## Background
We supply handling modules to builders of case packers, who bolt them into their own machines. They need a two-axis delta picker robot that lifts heavy layers of packed goods off a conveyor and lowers them into cases, all in one vertical plane. Lifting by hand is no longer allowed at these weights.

## Goals
- Payload 125 kg, its centre on the tool's axis and up to 100 mm below the tool face, moved at up to 0.5 g upward or sideways.
- Working width 1,000 mm, with at least 300 mm of vertical stroke over that whole width.
- The tool face stays level, within 0.5° at rest under full payload.
- Ten million full-load picks without a fatigue crack.
- The load is held when power is off or fails.
- Mass 80 kg, so that fitters can hoist it in with light tackle.
- 100 robots a year, at a works cost of no more than €15,000 each, drives included.

## Constraints
- The frame takes sixteen M10 bolts in four rectangular groups. The upper two groups are 78 x 47 mm with centres 448 mm apart; the lower two are 63 x 47 mm with centres 258 mm apart, 282 mm below. A pad backs each group. The frame is open between the pads, with 170 mm clear between the lower two.
- Room: 350 mm in front of the mounting face, 450 mm behind it, and 350 mm above the centre of the bolt pattern. No moving link may cross the mounting face.
- Tools fit by ISO 9409-1-100-6-M8.
- Supply is three-phase 400 V, with rated motor power of 6 kW in total. Amplifiers and controller sit in the builder's cabinet.
- Packing halls are dusty and cleaned with water jets: IP65.

## Design

## What 125 kg asks of a shoulder
The payload weighs 1,226 N, and 0.5 g sideways adds 613 N. The worst lift in the field comes with the carrier at one side and the near arm about horizontal. The near arm then carries 1.05 times the load at its elbow, on a 0.40 m lever: 1.05 x 1,226 x 0.40 = 515 N·m. The links' own weight adds about 60, so the shoulder holds about 575 N·m at rest and 863 at 0.5 g. The rotor's inertia brings that to an estimated 920 N·m.

## Two fixed motors, no rails
A belt gantry could also keep its motors still, but it needs guide rails at least 1,000 mm and 300 mm long, open to dust and water jets. A gantry with its lifting drive on the carriage would move another 23 kg and flex its cables.

I choose two arms on a common plate, with forearms down to a carrier. Every joint is a pivot and no cable moves. The shoulders are 250 mm apart, the arms 400 mm and the forearms 770 mm long. The arms may swing from 31° above horizontal to 85° below.

At the upper limit the highest point is the crank's end, at 400 sin 31° + 70 + 17 = 293 mm above the bolt pattern's centre. At 45° it would stand at 370 mm, over the limit of 350. Over the full 1,000 mm the pivots can work from 564 to 912 mm below the shoulders, a stroke of 348 mm.

## Keeping the tool level
A third motor at the carrier could level the tool, but it would add moving mass and a flexing cable. Two parallelograms do it passively. A 400 mm rod runs from a fixed post to a bell crank on the right elbow, and a 770 mm rod runs from the crank to the carrier.

The short rod sees 3.2 kN at the rating and 6.4 kN if the brakes close at speed in a power cut. Its lever on the crank is 151 cos 31° − 125 sin 31° = 65 mm with the arm fully raised, which is where levelling is softest.

The post carries 3.2 kN x 0.222 m = 710 N·m at the plate. It is a hollow turned cone of 304 on a 65 mm seat, drawn down by eight M8 screws. A milled boss behind the plate, 156 mm wide, fits between the lower frame pads and spreads this moment.

## Drives that hold without overheating
With a 3 kW servo on each shoulder the 6 kW is used up. Such a motor gives 14.3 N·m. At 35:1, holding the load would take 575 / (35 x 0.94) = 17.5 N·m, more than it can give continuously. At 55:1 it takes 11.1 N·m, and the shoulder still turns at 218°/s.

The bought two-stage planetary gearbox allows 715 N·m rated and 990 peak, and its taper roller bearings carry the arm directly. The 18 N·m brake gives 18 x 55 = 990 N·m, against about 640 at the worst pose of the joint ranges.

Eleven M8 screws on an 80 mm circle hold each arm. At peak each must pass 990 / (0.040 x 11) = 2.25 kN by friction; a dowel sets the angle.

## An arm made from sheet and bar
Milled from solid aluminium, one arm needs a block of about 512 x 155 x 130 mm, or 28 kg, most of it turned to chips. A casting needs patterns for only 200 arms a year. The cost aim settles it: two laser-cut and bent shells of 4 mm 304 sheet are TIG welded to turned ends.

The hub barrel is 133 mm in diameter. Between the shells' two webs its wall is 10.5 mm; it thins to about 8.3 mm under the rear web and 6.7 mm under the front one, where the cover's seat is bored. At the elbow each web is welded onto thick metal, so no thin wall bends between two seams. The elbow bore and hub cover seat are machined after welding, from the hub's pilot and seat.

Every pick loads the root anew. With 2.5 mm shells on a 7.5 mm barrel wall I estimate stress ranges of 69 MPa at the rear web's toe, where the weld bears 73 ten million times, and 65 in the flank seams, where it bears 65.5. That is almost no margin, and I want a safety factor of 1.35. So the sheet is 1.6 times as thick, and the barrel 1.4 times between the webs. In the flank seams the range falls to about 65 / 1.4 = 46 MPa, which gives a factor of 1.41. This needs full penetration, flank seams ground flush and dressed toes.

Behind the rear web the barrel thins further, to 6.1 mm at the toe of the 5 mm fillet: 69 x 7.5 / 6.1 = 85 MPa is more than the weld bears, a factor of only 0.86. The full 10.5 mm wall has to run on behind this web and its fillet. The front web's toe, on 6.7 mm, still needs its own sum.

## Forearms in pairs, in front of the plate
One forearm runs on each side of the arm, 136 mm apart between centres, so the elbow shaft is loaded from both sides. The arm's middle plane lies 105 mm in front of the plate. The rear tubes pass 12 mm in front of it and clear the 9.2 mm bolt heads by 2.8 mm.

The tubes are bought carbon fibre, 50 x 47 mm and 227 g each; the same section in aluminium would weigh about 395 g. Turned and milled aluminium ends are bonded in over 55 mm. In a power cut the most loaded forearm sees 8 kN, which is 1.3 MPa on the 43 mm of glue outside the grooves.

Elbow pivots use pairs of stainless sealed ball bearings, 35 x 55 x 10 mm. Each forearm's foot has four of 25 x 42 x 9 mm: 4 x 4.5 = 18 kN static, against 8. The right elbow shaft also carries the crank. Its estimated 345 N·m makes about 86 MPa at the 34.4 mm undercut, before the notch effect, so it is hardened 420.

## Plate and carrier
The base plate is 25 mm of 6061, milled from behind into 21 mm deep pockets to save mass. The carrier is two milled 6061 cheeks clamped on two shafts, with a milled tool plate below. All this suits 100 a year, with no tooling to pay off.

## Cables, assembly and service
Each motor's power and feedback cables end at M23 sockets on a folded bracket behind the plate.

The post goes on the plate first, then each gearbox with its motor, then the arms. The front forearms are hung, the carrier shafts pushed in, and the rear forearms and crank added. Cheeks and tool plate close the carrier. Each rod has a right-hand and a left-hand thread, so turning it levels the tool. A 6 mm pin through the hub ring into the plate holds an arm while its encoder is zeroed. Notches let a screwdriver lift the hub covers.

## Check against the brief
- **Payload at 0.5 g:** to be tested. I estimate 920 of the 990 N·m allowed at the shoulder. There is little to spare, so the controller must keep the carrier within 500 mm of the middle.
- **Width and stroke:** met, 1,000 and 348 mm. The limits are the controller's.
- **Level within 0.5°:** to be tested. I estimate 0.35° in the upper right corner, before the give of bearings and gearbox.
- **Ten million picks:** missed by estimate. The flank seams have a safety factor of 1.41, but the rear web's toe has 0.86 and misses the 1.35 I want. A crack there could drop the load, so the barrel must be thickened under that web before release.
- **Holding without power:** met at rest, 990 against 640 N·m. Stopping from full speed in a power cut is to be tested.
- **Mass 80 kg:** missed, at about 96 kg. The two drives alone weigh 46.8 kg. The rest would have to lose a third, and the stops named below come on top, so I ask the buyer: may it weigh up to 100 kg?
- **Room:** met, 314 mm in front, 398 behind and 293 above. The carrier stays 15 mm in front of the mounting face.
- **Frame and tool interfaces:** met, with sixteen 11 mm holes on the frame's four groups, and six M8 on a 100 mm circle round a 63 mm bore; the boss takes 156 of the 170 mm.
- **Supply:** met, 400 V and two motors of 3 kW.
- **IP65:** to be tested. The carrier pivots rely on their bearings' own seals. In a wet hall a zinc-plated rod end could rust, break and tip the load, so the rod ends and their lock nuts are stainless, rated 19 kN against 6.4 in a power cut.
- **Cost at 100 a year:** not costed. Sheet-metal arms, bought tubes and drives, and parts without tooling serve it, but drives, parts and assembly have yet to be priced against the €15,000.

## What could still drop the load
The need for mechanical stops is missed. At about 50° up the short rod has no lever and the load tips, and only the controller keeps an arm from getting there. Buffered stops on the plate must catch each arm just past both limits, and at the top before 41°, where the crank's end would reach 350 mm. Their force and stroke have to be worked out for an arm at full speed with its motor still driving, and so has their footing in the pocketed plate.

The model that follows has neither these stops nor the thicker barrel wall behind the rear web, and both hold up its release; the mass waits for the buyer's answer.

design.py (build123d, millimetres) builds the pieces and their assembly, and ends with product, the parts list, where each made piece names the folder of its shop programs. Part 1 of 3:

FILE: design.py
"""Two-axis delta picker, 1000 mm working width: two geared servos on an upright plate, paired carbon forearms, a levelled carrier."""

import math

from build123d import *


# ---------------------------------------------------------------- linkage
SHOULDER_X = 125
ARM = 400
FOREARM = 770
PIVOT_X = 86  # carrier pivots, from its middle
ANCHOR_DROP = 151  # short rod's anchor, below the shoulders
LEVER, LEVER_ANGLE = 140, 150  # long rod's pins, from the right elbow and from the right pivot
POSE = 11.4  # both arms above horizontal
UP_LIMIT, DOWN_LIMIT = 31, 85  # the controller's limits, from horizontal
FIELD_X = 500  # the controller also keeps the carrier within this of the middle
FIELD_DROP = 1100  # and its pivots no further below the shoulders: both arms together stop at 64 degrees, 31 short of where the forearms stand parallel

# ---------------------------------------------------------------- threads, fits and standard parts
PITCH = {4: 0.7, 5: 0.8, 6: 1, 8: 1.25, 10: 1.5, 12: 1.75}  # ISO metric coarse
TAP_DRILL = {4: 3.3, 5: 4.2, 6: 5, 8: 6.8, 10: 8.5, 12: 10.2}
CLEAR = {4: 4.5, 5: 5.5, 6: 6.6, 8: 9, 10: 11}  # ISO 273 medium
DRILL_POINT = 140
UNDER_TAP = 2  # pitches of drilled hole under a blind thread
PILOT_PLAY = 0.04  # comes off each spigot
UNDER_PILOT = 0.5  # a blind seat is so much deeper than its pilot
EDGE = 0.5  # usual chamfer
EDGE_BREAK = 0.3  # on cut edges that a hand meets
LEAD_IN = 1
SOCKET_HEAD = {5: (8.5, 4), 6: (10, 5), 8: (13, 6)}  # ISO 4762: head, key
HEX_HEAD = {4: (7, 2.8), 6: (10, 4), 10: (16, 6.4)}  # ISO 4017: flats, height
FLANGE_HEAD = {8: (13, 8.1, 18, 1.2), 10: (15, 9.2, 22.3, 1.5)}  # DIN 6921: flats, height, flange, rim
ELBOW_BEARING, ELBOW_BEARING_EDGE = (35, 55, 10), 0.6  # 6907-2RS
FOOT_BEARING, FOOT_BEARING_EDGE, FOOT_BEARINGS = (25, 42, 9), 0.3, 4  # 6905-2RS, a pair at each end of a foot: 18 kN static against 8 in a power cut
ELBOW_CLIP = (58, 2.15, 2, 6.8, 5, 8)  # DIN 472 55 x 2: groove, its width, ring, lug, back, gap
FOOT_CLIP = (44.5, 1.85, 1.75, 5.9, 4.1, 7.1)  # DIN 472 42 x 1.75: its lugs stay 1.1 outside the inner ring

# ---------------------------------------------------------------- base plate: the machine's frame has a pad behind each of the four bolt groups, and leaves the anchor's boss and screws free between the lower two
PLATE_W, PLATE_H = 595, 368
PLATE_T = 25
PLATE_KNEE, PLATE_SLANT = 18, 30  # the cut-back corners begin this far below the shoulders
PLATE_TOP_R, PLATE_KNEE_R, PLATE_FOOT_R = 35, 20, 75
MOUNT_UPPER_X, MOUNT_UPPER_PITCH = 224, 78
MOUNT_LOWER_X, MOUNT_LOWER_PITCH = 129, 63
MOUNT_Z, MOUNT_ROW_PITCH = 141, 47
FORK_X, FORK_DROP, FORK_D = 47, 157, 8  # reamed holes for the calibration fork, a service tool
ZERO_PIN, ZERO_PIN_R = 6, 76  # a setting pin through the hub ring's notch into the plate holds an arm at POSE while its encoder is zeroed
PLATE_THREAD = 17  # blind M6 from behind
LIFT_THREAD, LIFT_SINK = 24, 14  # countersunk M12 in the top edge over each upper bolt group, for DIN 580 eye bolts while the robot is hoisted
EARTH_AT, EARTH_WASHER = (0, 45), (11, 6.4, 0.7)  # earth screw behind the plate, on a bare spot
PLATE_BOSS_W, PLATE_BOSS_H, PLATE_BOSS_T, PLATE_BOSS_ROOT_R = 156, 89, 13, 4  # behind the anchor, up from the lower edge: carries its moment to the lower bolts
PLATE_POCKET_DEPTH, PLATE_POCKET_R = 21, 12  # in the rear face
PLATE_POCKETS = ([(5, 54), (42, 54), (78, 94), (170, 100), (170, 176), (5, 176)], [(177, -82), (177, -160), (206, -160), (291, -13), (238, -13)],
                 [(222, 7), (289, 7), (289, 43), (222, 43)], [(222, 63), (289, 63), (289, 102), (222, 102)],
                 [(200, 110), (248, 110), (248, 148), (200, 148)], [(113, -172), (145, -172), (145, -104), (113, -104)])  # the right half's
PLATE_MIDDLE_POCKET = [(60, -84), (30, -20), (30, 32)]  # its right side, between the gearboxes

# ---------------------------------------------------------------- drives: bought units behind the plate
STAGE_RATIOS = (10, 5.5)
RATIO = math.prod(STAGE_RATIOS)
GEAR_SPIGOT, GEAR_FLANGE_D, GEAR_FLANGE_T, GEAR_PCD, GEAR_SCREWS = 140, 179, 10, 168, 12
GEAR_SPIGOT_L, GEAR_NOSE = 30, 38  # mounting face to the spigot's end, and to the output face
GEAR_BODY, GEAR_LENGTH = 100, 160  # mounting face to adapter, and to motor
OUTPUT_D, OUTPUT_PILOT, OUTPUT_PCD, OUTPUT_HOLES, OUTPUT_THREAD = 100, 50, 80, 12, 18  # ISO 9409-1 circle 80: eleven M8 and a dowel 8
OUTPUT_DOWEL, OUTPUT_DOWEL_L, OUTPUT_DOWEL_IN = 8, 20, 11
OUTPUT_SEAL, SEAL_GRIP = (100, 120, 12), 2  # DIN 3760; its free lip is so much under the shaft
OUTPUT_BEARING, OUTPUT_BEARING_Z = (85, 120, 23), (17, -63)  # 32917, outer faces of the pair
STAGE_RING, STAGE_FACE, STAGE_PIN, PLANETS = (84, 108), ((-84, -71), (-36, -10)), (12, 16), 3  # input stage, output stage
INPUT_BEARING, CLAMP_D, CLAMP_Z, CLAMP_X = (30, 55, 13), 54, (-150, -126), 19
PLUG_RING = (15.5, 12.2, 1.5)  # DIN 7603 A12, under the access plug
MOTOR_SQUARE, MOTOR_SPIGOT, MOTOR_PCD, MOTOR_FLANGE_T = 130, 110, 145, 14  # IEC 60072 flange 145
MOTOR_SHAFT, MOTOR_SHAFT_L, MOTOR_KEY = 24, 65, (20, 8, 4, 3.3, 7)  # DIN 6885 key: length, width, depth in shaft and hub, height
MOTOR_BODY, MOTOR_LENGTH, MOTOR_WALL = 160, 238, 12
STATOR_D, STATOR_BORE, STATOR_Z, STATOR_SLOTS, WINDING_HEAD, POLES = 116, 72, (-125, -35), 12, 16, 10
MOTOR_FRONT_BEARING, MOTOR_REAR_BEARING = (25, 52, 15), (17, 40, 12)  # 6205, 6203
BRAKE_D, BRAKE_L, ENCODER_D, ENCODER_L = 88, 36, 62, 18
MOTOR_TORQUE, MOTOR_RPM, GEAR_EFFICIENCY, GEAR_RATED, GEAR_PEAK = 14.3, 2000, 0.94, 715, 990  # the payload asks 640 N m at most, at rest
BRAKE_TORQUE, GEAR_STOP = 18, 2375  # the brake gives GEAR_PEAK at the shoulder, 1.5 times what it must hold; the gearbox's emergency-stop rating
SOCKET_X, SOCKET_Z, SOCKET_PAD, SOCKET_RISE, SOCKET_NOSE = 22, -218, 68, 20, 32  # M23 angled sockets on the motor's rear cover
LEAD_HOLE, LEAD_Y, SOCKET_WELL = 14, 46, 6
THERMISTOR = (10, 5, 3)  # on the rear winding head
PLUG_D, PLUG_L, PLUG_ON = 27, 66, 10
POWER_CABLE, FEEDBACK_CABLE = 12, 8
BRACKET_W, BRACKET_T, BRACKET_R, BRACKET_TOP, BRACKET_OUT, BRACKET_DROP = 84, 3, 3, 155, 76, 50
BRACKET_SCREW_X, BRACKET_SCREW_Z, BRACKET_SOCKET_OUT, BRACKET_HOLE, BRACKET_CORNER = 28, 119, 52, 25.3, 6
BRACKET_TURNS, BRACKET_RISE = (90, -90), 25  # motor sockets and brackets face outward, between the frame's upper and lower pads
BULKHEAD_TAIL = 28

# ---------------------------------------------------------------- upper arm: a welded stainless box
ARM_DEPTH, ARM_T, ARM_BEND_R = 70, 4, 4
ARM_MID = 105  # in front of the plate: the rear forearms pass in front of it and of its bolt heads
WELD_GAP, TUBE_PLAY = 0.1, 0.1  # at a seam; of a spigot in a bored tube
RING_D, RING_T = 155, 6
HUB_WEB, HUB_PILOT_L, HUB_BORE = 10, 6, 38
HUB_SEAM, HUB_SPIGOT_L, HUB_CUP = 14, 3, 120  # the flange's neck ends at a butt seam, clear of its ring, and its spigot backs the root
BARREL_D = 133
BARREL_T, BARREL_PROUD = 10.5, 3  # the bored wall that carries the arm's root; beyond the front shell
BARREL_NECK, BARREL_NECK_L, BARREL_RAMP = 126, 32, 16  # bore of the bare length behind the shells, and its taper into that wall
BARREL_SEAT, BARREL_SEAT_L = 119.6, 10  # for the cover's O-ring
PRY_NOTCH = (16, 2.5, 1.5)  # two in the barrel's end, to lever the cover off: diameter, inward, deep
BOSS_D, BOSS_T = 70, 2
BOSS_L, SPOOL_CORE, SPOOL_PAD = 78, 44, 2
SPOOL_FLANGE, SPOOL_SPIGOT_L = 11, 2  # the front web is welded onto this flange; its spigot backs the tube's butt seam
BOSS_COLLAR, BOSS_COLLAR_L = 58, 10  # bore and length of the tube's thick end, under the rear web
SPOOL_DISC, SPOOL_BEVEL = 5, 4  # the rear disc is bevelled and welded through into that collar
SPOOL_BORE, SPOOL_TIGHT = 36, 0.04  # H7/s6: the chilled elbow shaft is shrunk into the warmed arm
RIB_X, TIP_RIB_X, RIB_HOLE, RIB_CLIP = 220, 345, 40, 4
VENT = 4  # backing gas enters at the barrel and leaves at the arm's tip; both holes are plugged and welded before the arm is passivated
COVER_T, COVER_SCREW_R = 4, 48.5
COVER_SPIGOT_L, COVER_POCKET, COVER_PLAY = 8, 112, 0.2
COVER_RING, COVER_GROOVE_D, COVER_GROOVE_W, COVER_GROOVE_AT = (115, 2.5), 115.6, 3.15, 2.5
BOLT_RING, BOLT_RING_SEAT = (9, 2), (13.5, 1.6)  # O-ring under each cover bolt's flange
POST_FLATS, POST_STUD, POST_THREAD, POST_RELIEF = 12, 9.5, 15, (6.4, 2.15)

# ---------------------------------------------------------------- elbows and carrier pivots
SHAFT_PLAY, SHAFT_THREAD, SHAFT_LEAD = 0.01, 24, 2
SHAFT_SHORT = 1  # a seat ends so far inside its stack, which varies by 0.75
SEAT_TIGHT = 0.02  # bearing seats are N7; the tool plate's dowel holes are as much under size
SIDE_GAP, LIP = 3, 3  # between neighbouring links; shoulder behind a bearing
SHIELD_GAP, SHIELD_T = 0.5, 3  # a narrow gap keeps spray and dust off the bearings' seals
SPACER_PLAY = 0.1
SPACER_RIB, SPACER_FLOAT = 5, 0.3  # a rib in each outer spacer keeps the inner one this near the axis until the shaft comes
ELBOW_LIP_D, ELBOW_RING_D, ELBOW_SPACER = 50, 41, 16
FOOT_LIP_D, FOOT_GAP_D, FOOT_RING_D, FOOT_SPACER, CARRIER_SHAFT_D = 38, 34, 28.5, 7, 27.4
FOOT_NUT_PITCH, FOOT_NUT_FLATS, FOOT_NUT_RELIEF = 1, 30, (23.4, 1.5)  # M25 x 1
END_WASHER_T, END_WASHER_BORE = 6, 10.5
UNDERCUT, UNDERCUT_RAMP = (0.3, 2.5), 15  # DIN 509 form E: depth, width
ELBOW_UNDERCUT_R, FOOT_UNDERCUT_R = 0.8, 0.6
CAP_GROOVE = (1.6, 2.65)  # depth and width, for the O-rings of elbow and crank covers
ELBOW_O_RING, CRANK_O_RING = (51, 2), (62, 2)

# ---------------------------------------------------------------- forearms
TUBE_D = 50
TUBE_BORE, GLUE_GAP, TUBE_END_GAP = 47, 0.2, 0.5  # the jig sets the length; epoxy fills the end gaps
FITTING_W = 52  # along the pivot
SPIGOT_L, SPIGOT_BORE, GLUE_GROOVES, GLUE_GROOVE = 55, 38, 3, (0.5, 4)
HEAD_R, HEAD_L, HEAD_CONE = 35, 78, (88, 51.6)  # the cone's diameter at the pivot and at the tube
HEAD_END_W = 54
HEAD_HOLLOW, FOOT_HOLLOW = 44, 27  # the spigots' bores end this far from the pivots
FOOT_VENT = 7  # lets the air out while bonding; the outer spacer covers it
TEAR_R, TEAR_TIP_R, TEAR_L, TEAR_FLANK_R, TEAR_SCREW = 32, 6, 67, 260, (37, 12)
TEAR_T, COVER_PILOT_L, COVER_THREAD, TEAR_GROOVE_AT = 3, 6, 9, 1.5
COVER_RECESS = 46  # room for the end screw's head
FOOT_R, FOOT_L, FOOT_EDGE_R = 25, 52, 3
JIG_HOLE, JIG_HOLE_AT, JIG_HOLE_DEPTH = 3, (20.5, 14), 5  # pin holes for the bonding jig

# ---------------------------------------------------------------- bell crank and levelling rods
CRANK_R, CRANK_END_R, CRANK_WAIST, CRANK_WAIST_R = 45, 17, (-128, -52), 150
CRANK_T, CRANK_BACK = 25, 32  # the web, and the hub behind it, where the short rod runs
CRANK_UPPER_WINDOW = [(-119, 73, 12), (-110, -20, 11), (-47, -1, 5), (-39, 25, 5)]  # x, y, corner radius
CRANK_LOWER_WINDOW = [(-105, -38, 8), (-121, -151, 13), (-27, -37, 5), (-41, -22, 5)]
CRANK_HUB_D, CRANK_FLANGE_D, CRANK_FLANGE_T, CRANK_PCD, CRANK_SCREWS, CRANK_SCREW_ANGLE = 66, 88, 6, 77, 4, 60
CRANK_COVER_THREAD = 13
CRANK_GROOVE_AT = 4  # from the crank's front face
CRANK_NOSE = 12  # the hub stands so far out of the crank, to spread its bearings under both rods
CRANK_COVER_D, CRANK_COVER_PCD, CRANK_COVER_ANGLE = 88, 78, 105
ROD_D = 20
ROD_T, ROD_SEAT, ROD_SEAT_L = 2.5, 16, 20  # both ends are drilled out for the plugs
ROD_NUT_AT, ROD_NUT_T, ROD_NUT_FLATS = 22, 6, 18  # ISO 4035 M12, from the eye
ROD_PLUG_FLATS, ROD_PLUG_T = 19, 7
ROD_PLUG_SPIGOT = 18
EYE_D, EYE_W, EYE_BALL, EYE_BALL_W, EYE_L, EYE_THREAD, EYE_BORE = 32, 12, 22.23, 16, 54, 33, 12  # rod end ISO 12240-4 K, M12
ROD_SPACER_D, ROD_SPACER_T = 26, 4
SPACER_PILOT, SPACER_PILOT_L = 16, 6  # in an H7 seat: it carries the rod's force from the pin's plain shank into post, crank or cheek
PIN_COLLAR, PIN_FLATS = 24, 18
PIN_COLLAR_T, PIN_HEAD, PIN_PLAY, PIN_THREAD, PIN_SEAT = 2.5, 7, 0.02, 21, 29  # the thread ends 4 below the joint's face
ANCHOR_D, ANCHOR_TIP_D = 65, 45
ANCHOR_LAND, ANCHOR_CONE_END, ANCHOR_BORE, ANCHOR_BORE_END = 40, 165, 34, 170  # a hollow steel cone
ANCHOR_PILOT, ANCHOR_PILOT_L = 38, 4
ANCHOR_PCD, ANCHOR_SCREWS, ANCHOR_THREAD, ANCHOR_WASHER = 50, 8, 18, (16, 8.4, 1.6)

# ---------------------------------------------------------------- carrier
CARRIER_W, CHEEK_UP, CHEEK_DOWN, APEX_R, CHEEK_SLOPES, CHEEK_FILLETS = 228, 17, 32, 16, (60, 30), (12, 20)
CHEEK_T = 18
WINDOW_FLOOR, WINDOW_GAP, LEFT_WINDOW_TOP, CHEEK_BARS, WINDOW_R = -15, 10.5, 26, (22, 25), 4.5
WINDOW_END_R, WINDOW_FOOT_R = (10, 9), 8
PIN_BOSS_D, GUSSET_W, GUSSET_FLARE, GUSSET_ROOT_R = 27, 12, 20, 4
GUSSET_TOE = 6  # its height at the tool plate
PIVOT_D, SLIT, CLAMP_SCREW_OUT = 23, 2, 16.5
CLAMP_THREAD, PIVOT_THREAD = 30, 16
TOOL_PLATE_T, TOOL_SCREW_X = 15, (18, 70, 108)
TOOL_SCREW_THREAD, TOOL_DOWEL, TOOL_DOWEL_X, TOOL_DOWEL_L = 11.5, 5, 44, 16
DOWEL_SLOT_L, DOWEL_SLOT_DEPTH = 7, 9  # a cheek's left dowel locates it in a reamed hole; the right one only clocks it, in a slot along their line
TOOL_BORE, TOOL_PCD, TOOL_SCREWS, TOOL_PIN = 63, 100, 6, 8  # ISO 9409-1-100-6-M8
TOOL_POCKET, TOOL_POCKET_X, TOOL_POCKET_DEPTH, TOOL_POCKET_R = (40, 170), 84, 11, 12


# ---------------------------------------------------------------- sizes worked out
def polar(radius, angle):
    return radius * math.cos(math.radians(angle)), radius * math.sin(math.radians(angle))


def ring_of(pcd, count, first=0):
    return [polar(pcd / 2, first + k * 360 / count) for k in range(count)]


ELBOW_X, ELBOW_Z = SHOULDER_X + polar(ARM, POSE)[0], polar(ARM, POSE)[1]
FOREARM_ANGLE = math.degrees(math.acos((ELBOW_X - PIVOT_X) / FOREARM))  # below horizontal
CARRIER_Z = ELBOW_Z - polar(FOREARM, FOREARM_ANGLE)[1]
SHOULDER_Z = -CARRIER_Z + CHEEK_DOWN + TOOL_PLATE_T + HEX_HEAD[6][1]
UPPER_PIN, LOWER_PIN = polar(LEVER, LEVER_ANGLE), (-SHOULDER_X, -ANCHOR_DROP)
APEX = (PIVOT_X + UPPER_PIN[0], UPPER_PIN[1])
TAPER = math.degrees(math.asin((BARREL_D - BOSS_D) / 2 / ARM))  # of each flank of the arm

OUTPUT_FACE = GEAR_NOSE - PLATE_T  # depths count forward from the plate's front face
BARREL_END = ARM_MID + ARM_DEPTH / 2 + BARREL_PROUD
BARREL_L = BARREL_END - OUTPUT_FACE - HUB_SEAM
BARREL_MID = ARM_MID - OUTPUT_FACE - HUB_SEAM
POST_L = BARREL_END - OUTPUT_FACE - HUB_WEB
HEAD_FACE = BOSS_L / 2 + SIDE_GAP  # from the arm's middle plane
SPOOL_FACE = BOSS_L / 2 + SPOOL_PAD
THRUST_RING = HEAD_FACE + LIP - SPOOL_FACE
ELBOW_GAP_D = ELBOW_RING_D + 2 * SHIELD_GAP
ELBOW_SPACER_BORE, FOOT_SPACER_BORE = ELBOW_BEARING[0] + SPACER_PLAY, FOOT_BEARING[0] + SPACER_PLAY
ELBOW_STACK = 2 * ELBOW_BEARING[2] + ELBOW_SPACER
CRANK_FACE = CRANK_BACK + CRANK_T  # the crank's front face and the front cheek's boss stand so far beyond OUTER_FACE
CRANK_SPACER = ELBOW_SPACER + CRANK_FACE + CRANK_NOSE - FITTING_W
CRANK_STACK, CRANK_HUB_L = 2 * ELBOW_BEARING[2] + CRANK_SPACER, CRANK_FACE + CRANK_NOSE - EDGE
CRANK_COVER_T = CRANK_NOSE + TEAR_T
FOOT_PAIR = FOOT_BEARINGS // 2 * FOOT_BEARING[2]
FOOT_STACK = 2 * FOOT_PAIR + FOOT_SPACER
OUTER_FACE = HEAD_FACE + FITTING_W + SIDE_GAP  # of cheeks and crank hub, from the arm's middle plane
CRANK_SLEEVE = FITTING_W + SIDE_GAP - ELBOW_STACK
CRANK_FRONT = ARM_MID + OUTER_FACE + CRANK_FACE
ROD_STANDOFF = ROD_SPACER_T + EYE_BALL_W / 2
SHORT_ROD_DEPTH, LONG_ROD_DEPTH = CRANK_FRONT - CRANK_T - ROD_STANDOFF, CRANK_FRONT + ROD_STANDOFF
ANCHOR_L, ANCHOR_GRIP = SHORT_ROD_DEPTH - ROD_STANDOFF, PLATE_T + PLATE_BOSS_T
PIN_L, SPACER_SEAT = EYE_BALL_W + ROD_SPACER_T + CRANK_T, SPACER_PILOT_L + UNDER_PILOT
ROD_TUBE_AT = ROD_NUT_AT + ROD_NUT_T + ROD_PLUG_T
SHAFT_END = HEAD_FACE + LIP + ELBOW_STACK - SHAFT_SHORT
LONG_SHAFT_END = SHAFT_END + CRANK_SLEEVE + CRANK_STACK
CARRIER_HALF = OUTER_FACE + CHEEK_T
CARRIER_SHOULDER = HEAD_FACE + FITTING_W - LIP - FOOT_STACK
CARRIER_SEAT_END = CARRIER_SHOULDER + FOOT_STACK - SHAFT_SHORT
CARRIER_THREAD = (CARRIER_SEAT_END + FOOT_NUT_RELIEF[1], OUTER_FACE - SHIELD_GAP)
FOOT_NUT_D, FOOT_NUT_T = FOOT_GAP_D - 2 * SHIELD_GAP, LIP + SIDE_GAP - SHIELD_GAP
SLEEVE_SHIELD = CRANK_SLEEVE - LIP - SIDE_GAP - SHIELD_GAP  # its front face, just inside the forearm's head
SPIGOT_D, TUBE_L = TUBE_BORE - 2 * GLUE_GAP, FOREARM - HEAD_L - FOOT_L - 2 * TUBE_END_GAP
BOSS_BORE, BOSS_TUBE_L = BOSS_D - 2 * BOSS_T, BOSS_L - SPOOL_FLANGE
SPOOL_D, SPOOL_DISC_D, SPOOL_WAIST_END = BOSS_BORE - TUBE_PLAY, BOSS_COLLAR - TUBE_PLAY, BOSS_TUBE_L - SPOOL_SPIGOT_L

MOUNT_HOLES = [(s * (x + i * pitch / 2), z + j * MOUNT_ROW_PITCH / 2) for x, pitch, z in ((MOUNT_UPPER_X, MOUNT_UPPER_PITCH, MOUNT_Z), (MOUNT_LOWER_X, MOUNT_LOWER_PITCH, -MOUNT_Z)) for s in (-1, 1) for i in (-1, 1) for j in (-1, 1)]
SHOULDERS = [(-SHOULDER_X, 0), (SHOULDER_X, 0)]
FORK_HOLES = [(-FORK_X, -FORK_DROP), (FORK_X, -FORK_DROP)]
GEAR_HOLES = ring_of(GEAR_PCD, GEAR_SCREWS)
BRACKET_HOLES = [(-BRACKET_SCREW_X, BRACKET_SCREW_Z), (BRACKET_SCREW_X, BRACKET_SCREW_Z)]
PLATE_TAPPED = ([(sx + x, y) for sx, _ in SHOULDERS for x, y in GEAR_HOLES] + [EARTH_AT]
                + [(s * (SHOULDER_X + out), BRACKET_RISE + up) for s in (-1, 1) for up, out in BRACKET_HOLES])
ZERO_HOLES = [(s * (SHOULDER_X + polar(ZERO_PIN_R, POSE)[0]), polar(ZERO_PIN_R, POSE)[1]) for s in (-1, 1)]
LIFT_HOLES = [(s * MOUNT_UPPER_X, PLATE_H / 2, -PLATE_T / 2) for s in (-1, 1)]
ANCHOR_HOLES = ring_of(ANCHOR_PCD, ANCHOR_SCREWS, 180 / ANCHOR_SCREWS)
MOTOR_HOLES = ring_of(MOTOR_PCD, 4, 45)
*HUB_HOLES, HUB_DOWEL = ring_of(OUTPUT_PCD, OUTPUT_HOLES, 105)
COVER_HOLES = ring_of(2 * COVER_SCREW_R, 2)
TEAR_HOLES = [(TEAR_SCREW[0], s * TEAR_SCREW[1]) for s in (-1, 1)]
JIG_HOLES = [(JIG_HOLE_AT[0], s * JIG_HOLE_AT[1]) for s in (-1, 1)]
GROOVES_AT = [SPIGOT_L * (k + 1) / (GLUE_GROOVES + 1) for k in range(GLUE_GROOVES)]
CRANK_HUB_HOLES = ring_of(CRANK_PCD, CRANK_SCREWS, CRANK_SCREW_ANGLE)
CRANK_COVER_HOLES = ring_of(CRANK_COVER_PCD, 2, CRANK_COVER_ANGLE)
PIVOTS = [(-PIVOT_X, 0), (PIVOT_X, 0)]
CLAMP_SCREWS_X = [s * (PIVOT_X + CLAMP_SCREW_OUT) for s in (-1, 1)]
CHEEK_SCREWS_X = sorted(s * x for s in (-1, 1) for x in TOOL_SCREW_X)
CHEEK_ROWS = [s * (OUTER_FACE + CHEEK_T / 2) for s in (-1, 1)]
TOOL_PLATE_HOLES = [(x, y) for y in CHEEK_ROWS for x in CHEEK_SCREWS_X]
TOOL_PLATE_DOWELS = [(s * TOOL_DOWEL_X, y) for y in CHEEK_ROWS for s in (-1, 1)]
DOWEL_HOLE_DEPTH, DOWEL_SLOT_W = TOOL_DOWEL_L / 2 + 2, TOOL_DOWEL + PILOT_PLAY
TOOL_HOLES, TOOL_PIN_AT = ring_of(TOOL_PCD, TOOL_SCREWS, 30), (TOOL_PCD / 2, 0)

UP, DOWN = (Align.CENTER, Align.CENTER, Align.MIN), (Align.CENTER, Align.CENTER, Align.MAX)
FLIP = Rot(180, 0, 0)
ALONG_X = Rot(0, 90, 0)  # lays a z axis along x


# ---------------------------------------------------------------- sketches and hole forms
def half_section(*corners):
    """Half of a turned section. A corner is (diameter, z) or (diameter, z, chamfer)."""
    points = [Vector(c[0] / 2, c[1]) for c in corners]
    outline = []
    for k, (corner, point) in enumerate(zip(corners, points)):
        neighbours = points[k - 1], points[(k + 1) % len(points)]
        outline += [point + (other - point).normalized() * corner[2] for other in neighbours] if len(corner) > 2 else [point]
    with BuildSketch(Plane.XZ) as section:
        with BuildLine():
            Polyline(*outline, close=True)
        make_face()
    return section.sketch


def rounded_outline(*corners):
    """A polygon of corners (x, y, radius); a radius of 0 stays sharp."""
    with BuildSketch() as outline:
        with BuildLine():
            Polyline(*[c[:2] for c in corners], close=True)
        make_face()
        for x, y, radius in corners:
            if radius:
                fillet(outline.vertices().sort_by_distance((x, y, 0))[0], radius)
    return outline.sketch


def drill_tip(d):
    return d / 2 / math.tan(math.radians(DRILL_POINT / 2))


def drilled_depth(size, thread):
    return thread + UNDER_TAP * PITCH[size]


def tapped_hole(size, thread):
    """A blind thread below z = 0, with its drilled run-out."""
    core, depth = TAP_DRILL[size], drilled_depth(size, thread)
    with BuildPart() as hole:
        revolve(half_section((0, 0), (size, 0), (size, -thread), (core, -thread), (core, -depth), (0, -depth - drill_tip(core))), axis=Axis.Z)
    return hole.part


def blind_hole(d, depth):
    with BuildPart() as hole:
        revolve(half_section((0, 0), (d, 0), (d, -depth), (0, -depth - drill_tip(d))), axis=Axis.Z)
    return hole.part


def pilot_seat(d, depth):
    """A bored seat below z = 0, with a flat floor and a lead-in."""
    with BuildPart() as seat:
        revolve(half_section((0, 0), (d + 2 * EDGE, 0), (d, -EDGE), (d, -depth), (0, -depth)), axis=Axis.Z)
    return seat.part


def through_bore(d, length, lead_in=EDGE):
    """A bore from z = 0 up, chamfered at both mouths."""
    with BuildPart() as bore:
        revolve(half_section((0, 0), (d + 2 * lead_in, 0), (d, lead_in), (d, length - lead_in), (d + 2 * lead_in, length), (0, length)), axis=Axis.Z)
    return bore.part


def bearing_seat(bearing, lip_d, stack, clip, length=FITTING_W, gap_d=None):
    """The bore of a bearing pair: shoulder at z = 0, circlip groove, lead-in at the far face. gap_d: the shoulder runs on inward as a shield."""
    d, top, groove = bearing[1] - SEAT_TIGHT, LIP + stack, clip[0]
    mouth = [(gap_d, 0), (gap_d, LIP - SHIELD_GAP), (lip_d, LIP - SHIELD_GAP)] if gap_d else [(lip_d, 0)]
    with BuildPart() as seat:
        revolve(half_section((0, 0), *mouth, (lip_d, LIP), (d, LIP), (d, top), (groove, top), (groove, top + clip[1]), (d, top + clip[1]),
                             (d, length - EDGE), (d + 2 * EDGE, length), (0, length)), axis=Axis.Z)
    return seat.part


def undercut(d, shoulder, side):
    """The corners of a grinding undercut, from the seat of diameter d to its root at the shoulder; the seat lies on that side."""
    depth, width = UNDERCUT
    ramp = depth / math.tan(math.radians(UNDERCUT_RAMP))
    return [(d, shoulder + side * width), (d - 2 * depth, shoulder + side * (width - ramp)), (d - 2 * depth, shoulder)]


def circle_at(edges, d, z):
    return edges.filter_by(GeomType.CIRCLE).filter_by(lambda e: math.dist((2 * e.radius, e.arc_center.Z), (d, z)) < 0.001)


def make_ring(outer, bore, length, edge=0.3):
    with BuildPart() as ring:
        revolve(half_section((bore, 0, edge), (outer, 0, edge), (outer, length, edge), (bore, length, edge)), axis=Axis.Z)
    return ring.part


def make_outer_spacer(bearing, lip_d, ring_d, length):
    """Between two outer rings; its rib centres the inner spacer."""
    outer, rib, near, far = bearing[1] - SPACER_PLAY, ring_d + 2 * SPACER_FLOAT, (length - SPACER_RIB) / 2, (length + SPACER_RIB) / 2
    with BuildPart() as spacer:
        revolve(half_section((lip_d, 0, 0.3), (outer, 0, 0.3), (outer, length, 0.3), (lip_d, length, 0.3), (lip_d, far), (rib, far, EDGE), (rib, near), (lip_d, near)), axis=Axis.Z)
    return spacer.part


def make_tube(outer, bore, length):
    with BuildPart() as tube:
        with BuildSketch():
            Circle(outer / 2)
            Circle(bore / 2, mode=Mode.SUBTRACT)
        extrude(amount=length)
    return tube.part


# ---------------------------------------------------------------- base
def plate_outline():
    x, y = PLATE_W / 2, PLATE_H / 2
    foot = x - (y - PLATE_KNEE) * math.tan(math.radians(PLATE_SLANT))
    right = [(foot, -y, PLATE_FOOT_R), (x, -PLATE_KNEE, PLATE_KNEE_R), (x, y, PLATE_TOP_R)]
    return rounded_outline(*right, *[(-a, b, r) for a, b, r in reversed(right)])


def plate_pockets():
    sides = [[(s * x, y) for x, y in corners[::s]] for corners in PLATE_POCKETS for s in (-1, 1)]
    middle = [(s * x, y) for s in (1, -1) for x, y in PLATE_MIDDLE_POCKET[::s]]
    return [rounded_outline(*[(x, y, PLATE_POCKET_R) for x, y in corners]) for corners in (*sides, middle)]


def plate_boss():
    """Drawn on past the plate's lower edge."""
    with BuildSketch() as boss:
        with Locations((0, -PLATE_H / 2)):
            RectangleRounded(PLATE_BOSS_W, 2 * PLATE_BOSS_H, PLATE_POCKET_R)
    return boss.sketch


def make_base_plate():
    """Front face on z = 0, origin between the shoulders."""
    with BuildPart() as plate:
        Box(2 * PLATE_W, 2 * PLATE_H, PLATE_T, align=DOWN)
        extrude(plate_boss(), amount=ANCHOR_GRIP, dir=(0, 0, -1))
        fillet(plate.faces().filter_by(Plane.XY).sort_by(Axis.Z)[1].inner_wires()[0].edges(), PLATE_BOSS_ROOT_R)
        extrude(plate_outline(), amount=ANCHOR_GRIP + 1, dir=(0, 0, -1), mode=Mode.INTERSECT)
        chamfer(plate.edges().group_by(Axis.Z)[-1], LEAD_IN)
        chamfer(plate.edges().group_by(Axis.Z)[0], EDGE_BREAK)
        with Locations((0, -ANCHOR_DROP)):
            add(pilot_seat(ANCHOR_PILOT, ANCHOR_PILOT_L + UNDER_PILOT), mode=Mode.SUBTRACT)
            with Locations(*ANCHOR_HOLES):
                Hole(CLEAR[8] / 2)
        with Locations((0, 0, -PLATE_T)):
            with Locations(*SHOULDERS):
                add(through_bore(GEAR_SPIGOT, PLATE_T, LEAD_IN), mode=Mode.SUBTRACT)
            with Locations(*[Pos(x, y) * FLIP for x, y in PLATE_TAPPED]):
                add(tapped_hole(6, PLATE_THREAD), mode=Mode.SUBTRACT)
        with Locations(*MOUNT_HOLES):
            Hole(CLEAR[10] / 2)
        with Locations(*FORK_HOLES):
            Hole(FORK_D / 2)
        with Locations(*ZERO_HOLES):
            Hole(ZERO_PIN / 2)
        with Locations(*[Pos(at) * Rot(-90, 0, 0) for at in LIFT_HOLES]):
            add(tapped_hole(12, LIFT_THREAD), mode=Mode.SUBTRACT)
            CounterSinkHole(TAP_DRILL[12] / 2, LIFT_SINK / 2, LIFT_THREAD, 90)
        with BuildSketch(Plane.XY.offset(-PLATE_T)):
            add(plate_pockets())
        extrude(amount=PLATE_POCKET_DEPTH, dir=(0, 0, 1), mode=Mode.SUBTRACT)
        chamfer(plate.edges(Select.LAST).group_by(Axis.Z)[0], EDGE_BREAK)
    return plate.part


def make_anchor_post():
    pilot = ANCHOR_PILOT - PILOT_PLAY
    with BuildPart() as post:
        revolve(half_section((ANCHOR_BORE, -ANCHOR_PILOT_L), (pilot, -ANCHOR_PILOT_L, EDGE), (pilot, 0), (ANCHOR_D, 0, EDGE), (ANCHOR_D, ANCHOR_LAND), (ANCHOR_TIP_D, ANCHOR_CONE_END),
                             (ANCHOR_TIP_D, ANCHOR_L, EDGE), (0, ANCHOR_L), (0, ANCHOR_BORE_END), (ANCHOR_BORE, ANCHOR_BORE_END)), axis=Axis.Z)
        with Locations((0, 0, ANCHOR_L)):
            add(tapped_hole(12, PIN_SEAT), mode=Mode.SUBTRACT)
            add(pilot_seat(SPACER_PILOT, SPACER_SEAT), mode=Mode.SUBTRACT)
        with Locations(*[Pos(x, y) * FLIP for x, y in ANCHOR_HOLES]):
            add(tapped_hole(8, ANCHOR_THREAD), mode=Mode.SUBTRACT)
    return post.part


def make_connector_bracket():
    """Its foot lies on z = 0; the shelf runs to -z. Origin BRACKET_RISE above the shoulder axis."""
    top, t = BRACKET_TOP, BRACKET_T
    with BuildPart() as bracket:
        with BuildSketch(Plane.YZ):
            add(rounded_outline((top - BRACKET_DROP, 0, 0), (top, 0, BRACKET_R + t), (top, -BRACKET_OUT, 0), (top - t, -BRACKET_OUT, 0), (top - t, -t, BRACKET_R), (top - BRACKET_DROP, -t, 0)))
        extrude(amount=BRACKET_W / 2, both=True)
        fillet(bracket.edges().filter_by(Axis.Z).group_by(Axis.Y)[0] + bracket.edges().filter_by(Axis.Y).group_by(Axis.Z)[0], BRACKET_CORNER)
        with Locations(*BRACKET_HOLES):
            Hole(CLEAR[6] / 2)
        with Locations(*[Pos(s * SOCKET_X, top, -BRACKET_SOCKET_OUT) * Rot(-90, 0, 0) for s in (-1, 1)]):
            Hole(BRACKET_HOLE / 2)
    return bracket.part


# ---------------------------------------------------------------- upper arm
def make_hub_flange():
    """z = 0 lies on the gearbox's output face. Seat, pilot, holes and notch are cut once the barrel is welded on."""
    pilot, spigot, top = OUTPUT_PILOT - PILOT_PLAY, BARREL_NECK - TUBE_PLAY, HUB_SEAM + HUB_SPIGOT_L
    with BuildPart() as flange:
        revolve(half_section((HUB_BORE, -HUB_PILOT_L, EDGE), (pilot, -HUB_PILOT_L, LEAD_IN), (pilot, 0), (RING_D, 0, EDGE), (RING_D, RING_T, LEAD_IN), (BARREL_D, RING_T), (BARREL_D, HUB_SEAM),
                             (spigot, HUB_SEAM), (spigot, top, EDGE), (HUB_CUP, top, EDGE), (HUB_CUP, HUB_WEB), (HUB_BORE, HUB_WEB)), axis=Axis.Z)
        with Locations(*HUB_HOLES):
            Hole(CLEAR[8] / 2)
        with Locations(HUB_DOWEL):
            Hole(OUTPUT_DOWEL / 2)
        with Locations(*COVER_HOLES):
            Hole(8 / 2)  # M8 for the cover posts
        extrude(zero_notch(), amount=RING_T, dir=(0, 0, 1), mode=Mode.SUBTRACT)
    return flange.part


def zero_notch():
    """In the ring's rim, behind the arm."""
    with BuildSketch() as notch:
        with Locations((ZERO_PIN_R + ZERO_PIN, 0)):
            SlotCenterToCenter(2 * ZERO_PIN, ZERO_PIN)
    return notch.sketch


def make_hub_barrel():
    """z = 0 is the seam with the flange. Its end, the O-ring's seat and the notches are cut in the welded arm."""
    bore, (wide, inward, deep) = BARREL_D - 2 * BARREL_T, PRY_NOTCH
    with BuildPart() as barrel:
        revolve(half_section((BARREL_NECK, 0), (BARREL_D, 0), (BARREL_D, BARREL_L), (BARREL_SEAT, BARREL_L, LEAD_IN), (BARREL_SEAT, BARREL_L - BARREL_SEAT_L), (bore, BARREL_L - BARREL_SEAT_L),
                             (bore, BARREL_NECK_L + BARREL_RAMP), (BARREL_NECK, BARREL_NECK_L)), axis=Axis.Z)
        with Locations(Pos(BARREL_D / 2, 0, BARREL_MID) * ALONG_X):
            Hole(VENT / 2, 2 * BARREL_T)  # the backing gas's way in
        with Locations((0, 0, BARREL_L)), PolarLocations(BARREL_D / 2 - inward + wide / 2, 2, 90):
            Cylinder(wide / 2, deep, align=DOWN, mode=Mode.SUBTRACT)
    return barrel.part


def flank(along, out):
    """A point of the arm's upper flank: along it from where it touches the barrel, and out from its outer face."""
    (ux, uy), (nx, ny) = polar(1, -TAPER), polar(1, 90 - TAPER)
    return along * ux + (BARREL_D / 2 + out) * nx, along * uy + (BARREL_D / 2 + out) * ny


def flank_ends(inset):
    """Where a line so far inside the flank meets the barrel and the elbow tube."""
    barrel, boss = (math.sqrt((d / 2 + WELD_GAP) ** 2 - (d / 2 - inset) ** 2) for d in (BARREL_D, BOSS_D))
    return barrel, polar(ARM, TAPER)[0] - boss


BEND_OUT = ARM_BEND_R + ARM_T


def bend_end(on_web, on_flank, beyond):
    """What the blank's slanted corner takes off a bend that lies along x, so that the edge stays on the tube all round."""
    inner, outer, count = ARM_BEND_R - 1, BEND_OUT + 1, 4
    with BuildPart() as corner:
        for k in range(count + 1):
            along = on_web + (on_flank - on_web) * k / count
            with BuildSketch(Plane.XZ.rotated((-90 * k / count, 0, 0))), Locations(((along + beyond) / 2, (inner + outer) / 2)):
                Rectangle(abs(along - beyond), outer - inner)
        loft()
    return corner.part


def make_arm_shell():
    """One half of the box: a tapered channel. The seam lies on z = 0."""
    # Its root is welded through onto the barrel, under backing gas. Each flank's seam is filled, run out 14 onto the barrel and ground flush;
    # the rear web's gets a hollow fillet of 5, and all toes are dressed smooth
    # At the tip each web is welded through too, onto the spool's flange or over the elbow tube's collar, and its toes are dressed
    (start, end), (flank_start, flank_end) = flank_ends(BEND_OUT), flank_ends(ARM_T)
    (x0, y0), (x1, y1), high = flank(start, -BEND_OUT), flank(end, -BEND_OUT), ARM_DEPTH / 2
    with BuildPart() as shell:
        with BuildSketch(Plane((*flank(flank_start, 0), 0), x_dir=(*polar(1, 90 - TAPER), 0), z_dir=(*polar(1, -TAPER), 0))):
            with Locations((-BEND_OUT, high - BEND_OUT)):
                Circle(BEND_OUT)
                Circle(ARM_BEND_R, mode=Mode.SUBTRACT)
                Rectangle(BEND_OUT, BEND_OUT, align=Align.MIN, mode=Mode.INTERSECT)
            Rectangle(ARM_T, high - BEND_OUT, align=(Align.MAX, Align.MIN))
        extrude(amount=flank_end - flank_start)
        corners = bend_end(start, flank_start, flank_start - 1), bend_end(end, flank_end, flank_end + 1)
        with Locations(Pos(*flank(0, -BEND_OUT), high - BEND_OUT) * Rot(0, 0, -TAPER)):
            add(corners, mode=Mode.SUBTRACT)
        mirror(about=Plane.XZ)
        with BuildSketch(Plane.XY.offset(high - ARM_T)):
            with BuildLine():
                Line((x0, y0), (x1, y1))
                ThreePointArc((x1, y1), (ARM - BOSS_D / 2 - WELD_GAP, 0), (x1, -y1))
                Line((x1, -y1), (x0, -y0))
                ThreePointArc((x0, -y0), (BARREL_D / 2 + WELD_GAP, 0), (x0, y0))
            make_face()
        extrude(amount=ARM_T, dir=(0, 0, 1))
    return shell.part


def rib_outline(at):
    inside = (BARREL_D / 2 - ARM_T - (at + ARM_T) * math.sin(math.radians(TAPER))) / math.cos(math.radians(TAPER))
    with BuildSketch() as rib:
        Rectangle(ARM_DEPTH - 2 * ARM_T, 2 * (inside - WELD_GAP))
        chamfer(rib.vertices(), RIB_CLIP)
        Circle(RIB_HOLE / 2, mode=Mode.SUBTRACT)
    return rib.sketch


def make_rib(at):
    with BuildPart() as rib:
        extrude(rib_outline(at), amount=ARM_T)
    return rib.part


def make_arm_rib():
    return make_rib(RIB_X)


def make_tip_rib():
    """Welded to both shells through the open end, before the elbow tube goes in."""
    return make_rib(TIP_RIB_X)


def make_elbow_tube():
    with BuildPart() as tube:
        revolve(half_section((BOSS_COLLAR, 0, EDGE_BREAK), (BOSS_D, 0, EDGE_BREAK), (BOSS_D, BOSS_TUBE_L, EDGE_BREAK), (BOSS_BORE, BOSS_TUBE_L, EDGE_BREAK),
                             (BOSS_BORE, BOSS_COLLAR_L), (BOSS_COLLAR, BOSS_COLLAR_L, EDGE)), axis=Axis.Z)
        with Locations(Pos(0, 0, BOSS_L / 2) * ALONG_X):
            Hole(VENT / 2)  # through both walls: the backing gas passes round the spool and out
    return tube.part


def make_purge_plug():
    """Driven in flush at z = 0, welded over and dressed: first the barrel's, then, after a leak test through its hole, the tip's."""
    with BuildPart() as plug:
        revolve(half_section((0, 0), (VENT, 0), (VENT, BARREL_T, EDGE), (0, BARREL_T)), axis=Axis.Z)
    return plug.part


def make_elbow_spool():
    """Closes both ends of the elbow tube and grips the shaft. Its bore and both pads are cut in the welded arm, from the hub's pilot and seat."""
    # The seam between flange and tube is ground flush before the shells go on
    seam, far, top = BOSS_TUBE_L, SPOOL_WAIST_END, BOSS_L + SPOOL_PAD
    with BuildPart() as spool:
        revolve(half_section((SPOOL_BORE, -SPOOL_PAD, EDGE), (SPOOL_CORE, -SPOOL_PAD), (SPOOL_CORE, 0), (SPOOL_DISC_D, 0, SPOOL_BEVEL), (SPOOL_DISC_D, SPOOL_DISC), (SPOOL_CORE, SPOOL_DISC),
                             (SPOOL_CORE, far), (SPOOL_D, far, EDGE), (SPOOL_D, seam), (BOSS_D, seam), (BOSS_D, BOSS_L, EDGE), (SPOOL_CORE, BOSS_L), (SPOOL_CORE, top), (SPOOL_BORE, top, EDGE)), axis=Axis.Z)
    return spool.part


def make_cover_post():
    neck, relief = POST_RELIEF
    with BuildPart() as post:
        with BuildSketch():
            RegularPolygon(POST_FLATS / 2, 6, major_radius=False)
        extrude(amount=POST_L)
        revolve(half_section((0, 0), (neck, 0), (neck, -relief), (8, -relief), (8, -POST_STUD, LEAD_IN), (0, -POST_STUD)), axis=Axis.Z)  # M8
        with Locations((0, 0, POST_L)):
            add(tapped_hole(8, POST_THREAD), mode=Mode.SUBTRACT)
    return post.part


def make_hub_cover():
    spigot, groove = BARREL_SEAT - COVER_PLAY, -COVER_GROOVE_AT
    with BuildPart() as cover:
        revolve(half_section((0, 0), (COVER_POCKET, 0), (COVER_POCKET, -COVER_SPIGOT_L), (spigot, -COVER_SPIGOT_L, EDGE), (spigot, groove - COVER_GROOVE_W),
                             (COVER_GROOVE_D, groove - COVER_GROOVE_W), (COVER_GROOVE_D, groove), (spigot, groove), (spigot, 0),
                             (BARREL_D, 0), (BARREL_D, COVER_T, LEAD_IN), (0, COVER_T)), axis=Axis.Z)
        with Locations((0, 0, COVER_T)), Locations(*COVER_HOLES):
            CounterBoreHole(CLEAR[8] / 2, BOLT_RING_SEAT[0] / 2, BOLT_RING_SEAT[1])
    return cover.part

def make_elbow_shaft(front_end):
    """z = 0 is the arm's middle plane. It is shrunk into the spool up to its collar, which carries the front bearing. Hardened to 45 HRC, then ground."""
    d, tight, seat, step = ELBOW_BEARING[0] - SHAFT_PLAY, SPOOL_BORE + SPOOL_TIGHT, SPOOL_FACE + THRUST_RING, SHAFT_SHORT - SPOOL_FACE
    behind, before = undercut(tight, SPOOL_FACE, -1), undercut(d, seat, 1)
    with BuildPart() as shaft:
        revolve(half_section((0, -SHAFT_END), (d, -SHAFT_END, LEAD_IN), (d, step), (tight, step + SHAFT_LEAD), *behind, (ELBOW_RING_D, SPOOL_FACE, 0.3),
                             (ELBOW_RING_D, seat, 0.3), *before[::-1], (d, front_end, LEAD_IN), (0, front_end)), axis=Axis.Z)
        fillet(circle_at(shaft.edges(), *behind[-1]) + circle_at(shaft.edges(), *before[-1]), ELBOW_UNDERCUT_R)
        with Locations(Pos(0, 0, front_end), Pos(0, 0, -SHAFT_END) * FLIP):
            add(tapped_hole(10, SHAFT_THREAD), mode=Mode.SUBTRACT)
    return shaft.part


def make_left_elbow_shaft():
    return make_elbow_shaft(SHAFT_END)


def make_right_elbow_shaft():
    return make_elbow_shaft(LONG_SHAFT_END)


def make_elbow_thrust_ring():
    return make_ring(ELBOW_RING_D, ELBOW_SPACER_BORE, THRUST_RING)


def make_elbow_inner_spacer():
    return make_ring(ELBOW_RING_D, ELBOW_SPACER_BORE, ELBOW_SPACER)


def make_elbow_outer_spacer():
    return make_outer_spacer(ELBOW_BEARING, ELBOW_LIP_D, ELBOW_RING_D, ELBOW_SPACER)


def make_end_washer():
    return make_ring(ELBOW_RING_D, END_WASHER_BORE, END_WASHER_T)


# ---------------------------------------------------------------- forearm
def tube_spigot(shoulder):
    """Along z, beyond the shoulder; bonded into the carbon tube, with grooves that hold the epoxy."""
    depth, width = GLUE_GROOVE
    grooves = [corner for at in GROOVES_AT for z in [shoulder + at] for corner in
               ((SPIGOT_D, z - width / 2), (SPIGOT_D - 2 * depth, z - width / 2), (SPIGOT_D - 2 * depth, z + width / 2), (SPIGOT_D, z + width / 2))]
    with BuildPart() as spigot:
        revolve(half_section((SPIGOT_BORE, shoulder), (SPIGOT_D, shoulder), *grooves, (SPIGOT_D, shoulder + SPIGOT_L, LEAD_IN), (SPIGOT_BORE, shoulder + SPIGOT_L)), axis=Axis.Z)
    return spigot.part


def head_outline():
    with BuildSketch() as outline:
        with BuildLine():
            nose = ThreePointArc((0, HEAD_R), (-HEAD_R, 0), (0, -HEAD_R))
            Polyline(nose @ 1, (HEAD_L, -HEAD_END_W / 2), (HEAD_L, HEAD_END_W / 2), nose @ 0)
        make_face()
    return outline.sketch


def head_cone():
    with BuildPart() as cone:
        revolve(half_section((0, -HEAD_R - 1), (HEAD_CONE[0], -HEAD_R - 1), (HEAD_CONE[0], 0), (HEAD_CONE[1], HEAD_L), (SPIGOT_BORE, HEAD_L), (SPIGOT_BORE, HEAD_HOLLOW), (0, HEAD_HOLLOW)), axis=Axis.Z)
    return cone.part


def make_forearm_head():
    """A turned cone with milled flats. The pivot is z, the tube runs along x; z = 0 faces the upper arm."""
    with BuildPart() as head:
        extrude(head_outline(), amount=FITTING_W)
        with Locations(Pos(0, 0, FITTING_W / 2) * ALONG_X):
            add(head_cone(), mode=Mode.INTERSECT)
            add(tube_spigot(HEAD_L))
        add(bearing_seat(ELBOW_BEARING, ELBOW_LIP_D, ELBOW_STACK, ELBOW_CLIP, gap_d=ELBOW_GAP_D), mode=Mode.SUBTRACT)
        with Locations((0, 0, FITTING_W)), Locations(*TEAR_HOLES):
            add(tapped_hole(4, COVER_THREAD), mode=Mode.SUBTRACT)
    return head.part


def foot_outline():
    with BuildSketch() as outline:
        Circle(FOOT_R)
        Rectangle(FOOT_L, 2 * FOOT_R, align=(Align.MIN, Align.CENTER))
    return outline.sketch


def make_forearm_foot():
    """The pivot is z, the tube runs along x; z = 0 faces the carrier's cheek."""
    with BuildPart() as foot:
        extrude(foot_outline(), amount=FITTING_W)
        fillet(foot.edges().filter_by(Plane.XY).filter_by(lambda e: e.center().X < FOOT_L - 1), FOOT_EDGE_R)
        with Locations(Pos(0, 0, FITTING_W / 2) * ALONG_X):
            add(tube_spigot(FOOT_L))
            Cylinder(FOOT_VENT / 2, FOOT_HOLLOW, align=UP, mode=Mode.SUBTRACT)
            with Locations((0, 0, FOOT_HOLLOW)):
                Cylinder(SPIGOT_BORE / 2, FOOT_L - FOOT_HOLLOW, align=UP, mode=Mode.SUBTRACT)
        add(bearing_seat(FOOT_BEARING, FOOT_LIP_D, FOOT_STACK, FOOT_CLIP, gap_d=FOOT_GAP_D), mode=Mode.SUBTRACT)
        with Locations(*[Pos(x, y) * FLIP for x, y in JIG_HOLES]):
            add(blind_hole(JIG_HOLE, JIG_HOLE_DEPTH), mode=Mode.SUBTRACT)
    return foot.part


def teardrop():
    near, far = TEAR_FLANK_R - TEAR_R, TEAR_FLANK_R - TEAR_TIP_R
    x = (near ** 2 - far ** 2 + TEAR_L ** 2) / (2 * TEAR_L)
    centre = Vector(x, -math.sqrt(near ** 2 - x ** 2))  # of the upper flank
    root, tip = (centre + (Vector(c, 0) - centre).normalized() * TEAR_FLANK_R for c in (0, TEAR_L))
    with BuildSketch() as drop:
        with BuildLine():
            ThreePointArc((root.X, -root.Y), (-TEAR_R, 0), root)
            RadiusArc(root, tip, TEAR_FLANK_R)
            ThreePointArc(tip, (TEAR_L + TEAR_TIP_R, 0), (tip.X, -tip.Y))
            RadiusArc((tip.X, -tip.Y), (root.X, -root.Y), TEAR_FLANK_R)
        make_face()
    return drop.sketch


COVER_PILOT_D, TEAR_GROOVE_D = ELBOW_BEARING[1] - COVER_PLAY, ELBOW_BEARING[1] - 2 * CAP_GROOVE[0]


def make_elbow_cover():
    with BuildPart() as cover:
        extrude(teardrop(), amount=TEAR_T, dir=(0, 0, 1))
        chamfer(cover.edges().group_by(Axis.Z)[-1], LEAD_IN)
        Cylinder(COVER_PILOT_D / 2, COVER_PILOT_L, align=DOWN)
        chamfer(cover.edges().group_by(Axis.Z)[0], EDGE)
        Cylinder(COVER_RECESS / 2, COVER_PILOT_L, align=DOWN, mode=Mode.SUBTRACT)
        with Locations((0, 0, -TEAR_GROOVE_AT - CAP_GROOVE[1])):
            add(make_tube(ELBOW_BEARING[1], TEAR_GROOVE_D, CAP_GROOVE[1]), mode=Mode.SUBTRACT)
        with Locations(*TEAR_HOLES):
            Hole(CLEAR[4] / 2)
    return cover.part


def make_foot_inner_spacer():
    return make_ring(FOOT_RING_D, FOOT_SPACER_BORE, FOOT_SPACER)


def make_foot_outer_spacer():
    return make_outer_spacer(FOOT_BEARING, FOOT_LIP_D, FOOT_RING_D, FOOT_SPACER)


def make_foot_nut():
    """M25 x 1. Clamps a foot's inner rings against the carrier shaft's shoulder, and shields the outer bearing; z = 0 bears on the ring."""
    bore = FOOT_BEARING[0]
    with BuildPart() as nut:
        with BuildSketch(Plane.XY.offset(LIP)):
            RegularPolygon(FOOT_NUT_FLATS / 2, 6, major_radius=False)
        extrude(amount=FOOT_NUT_T - LIP)
        Cylinder(FOOT_NUT_D / 2, LIP, align=UP)
        revolve(half_section((bore, 0), (FOOT_RING_D, 0), (FOOT_RING_D, SHIELD_GAP), (FOOT_NUT_D, SHIELD_GAP, 0.3), (FOOT_NUT_D, FOOT_NUT_T, 0.3), (bore, FOOT_NUT_T)), axis=Axis.Z, mode=Mode.INTERSECT)
    return nut.part


# ---------------------------------------------------------------- bell crank and rods
def tangent(a, ra, b, rb):
    """Ends of the line that touches two circles on the right, going from a to b."""
    a, b = Vector(a), Vector(b)
    normal = Vector(polar(1, math.degrees(math.atan2((b - a).Y, (b - a).X) - math.acos((ra - rb) / (b - a).length))))
    return a + normal * ra, b + normal * rb


def crank_outline():
    top, upper = tangent((0, 0), CRANK_R, UPPER_PIN, CRANK_END_R), tangent(UPPER_PIN, CRANK_END_R, CRANK_WAIST, 0)
    lower, bottom = tangent(CRANK_WAIST, 0, LOWER_PIN, CRANK_END_R), tangent(LOWER_PIN, CRANK_END_R, (0, 0), CRANK_R)
    with BuildSketch() as outline:
        with BuildLine():
            for straight in (top, upper, lower, bottom):
                Line(*straight)
            for before, after in ((top, upper), (lower, bottom), (bottom, top)):
                TangentArc(before[1], after[0], tangent=before[1] - before[0])
        make_face()
        fillet(outline.vertices().sort_by_distance((*CRANK_WAIST, 0))[0], CRANK_WAIST_R)
    return outline.sketch


def make_bell_crank():
    """Origin on the elbow axis, rear face on z = 0."""
    with BuildPart() as crank:
        with BuildSketch():
            add(crank_outline())
            for window in (CRANK_UPPER_WINDOW, CRANK_LOWER_WINDOW):
                add(rounded_outline(*window), mode=Mode.SUBTRACT)
        extrude(amount=CRANK_T)
        add(through_bore(CRANK_HUB_D, CRANK_T), mode=Mode.SUBTRACT)
        for size, holes in ((12, (UPPER_PIN, LOWER_PIN)), (5, CRANK_HUB_HOLES)):  # tapped through
            with Locations(*holes):
                Hole(size / 2)
        with Locations(Pos(*LOWER_PIN) * FLIP, Pos(*UPPER_PIN, CRANK_T)):
            add(pilot_seat(SPACER_PILOT, SPACER_SEAT), mode=Mode.SUBTRACT)
        with Locations((0, 0, CRANK_T)), Locations(*CRANK_COVER_HOLES):
            add(tapped_hole(4, CRANK_COVER_THREAD), mode=Mode.SUBTRACT)
    return crank.part


CRANK_GROOVE_D, CRANK_GROOVE = CRANK_HUB_D + COVER_PLAY - 2 * CAP_GROOVE[0], (CRANK_FACE + CRANK_GROOVE_AT, CRANK_FACE + CRANK_GROOVE_AT + CAP_GROOVE[1])


def make_crank_hub():
    """Holds the crank's bearings as a forearm head does; its nose carries the cover's O-ring."""
    pilot, web, (near, far) = CRANK_HUB_D - PILOT_PLAY, CRANK_BACK, CRANK_GROOVE
    with BuildPart() as hub:
        revolve(half_section((0, 0), (CRANK_HUB_D, 0, LEAD_IN), (CRANK_HUB_D, web - CRANK_FLANGE_T), (CRANK_FLANGE_D, web - CRANK_FLANGE_T, EDGE), (CRANK_FLANGE_D, web, EDGE),
                             (pilot, web), (pilot, near), (CRANK_GROOVE_D, near), (CRANK_GROOVE_D, far), (pilot, far), (pilot, CRANK_HUB_L, LEAD_IN), (0, CRANK_HUB_L)), axis=Axis.Z)
        add(bearing_seat(ELBOW_BEARING, ELBOW_LIP_D, CRANK_STACK, ELBOW_CLIP, CRANK_HUB_L, ELBOW_GAP_D), mode=Mode.SUBTRACT)
        with Locations(*CRANK_HUB_HOLES):
            Hole(CLEAR[5] / 2)
    return hub.part


def make_crank_sleeve():
    """Between the front forearm's bearings and the crank's; its flange closes the mouth of that forearm's head."""
    bore, shield, near = ELBOW_SPACER_BORE, ELBOW_BEARING[1] - 2 * SHIELD_GAP, SLEEVE_SHIELD - SHIELD_T
    with BuildPart() as sleeve:
        revolve(half_section((bore, 0, 0.3), (ELBOW_RING_D, 0, 0.3), (ELBOW_RING_D, near), (shield, near, 0.3), (shield, SLEEVE_SHIELD, 0.3), (ELBOW_RING_D, SLEEVE_SHIELD),
                             (ELBOW_RING_D, CRANK_SLEEVE, 0.3), (bore, CRANK_SLEEVE, 0.3)), axis=Axis.Z)
    return sleeve.part


def make_crank_inner_spacer():
    return make_ring(ELBOW_RING_D, ELBOW_SPACER_BORE, CRANK_SPACER)


def make_crank_outer_spacer():
    return make_outer_spacer(ELBOW_BEARING, ELBOW_LIP_D, ELBOW_RING_D, CRANK_SPACER)


def make_crank_cover():
    """A cap over the hub's nose."""
    bore = CRANK_HUB_D + COVER_PLAY
    with BuildPart() as cover:
        revolve(half_section((0, CRANK_NOSE), (bore, CRANK_NOSE), (bore, 0, EDGE), (CRANK_COVER_D, 0), (CRANK_COVER_D, CRANK_COVER_T, EDGE), (0, CRANK_COVER_T)), axis=Axis.Z)
        with Locations(*CRANK_COVER_HOLES):
            Hole(CLEAR[4] / 2)
    return cover.part


def make_rod_tube(length):
    with BuildPart() as tube:
        add(make_tube(ROD_D, ROD_D - 2 * ROD_T, length))
        with Locations(FLIP, Pos(0, 0, length)):
            add(blind_hole(ROD_SEAT, ROD_SEAT_L), mode=Mode.SUBTRACT)
    return tube.part


def make_short_rod_tube():
    return make_rod_tube(ARM - 2 * ROD_TUBE_AT)
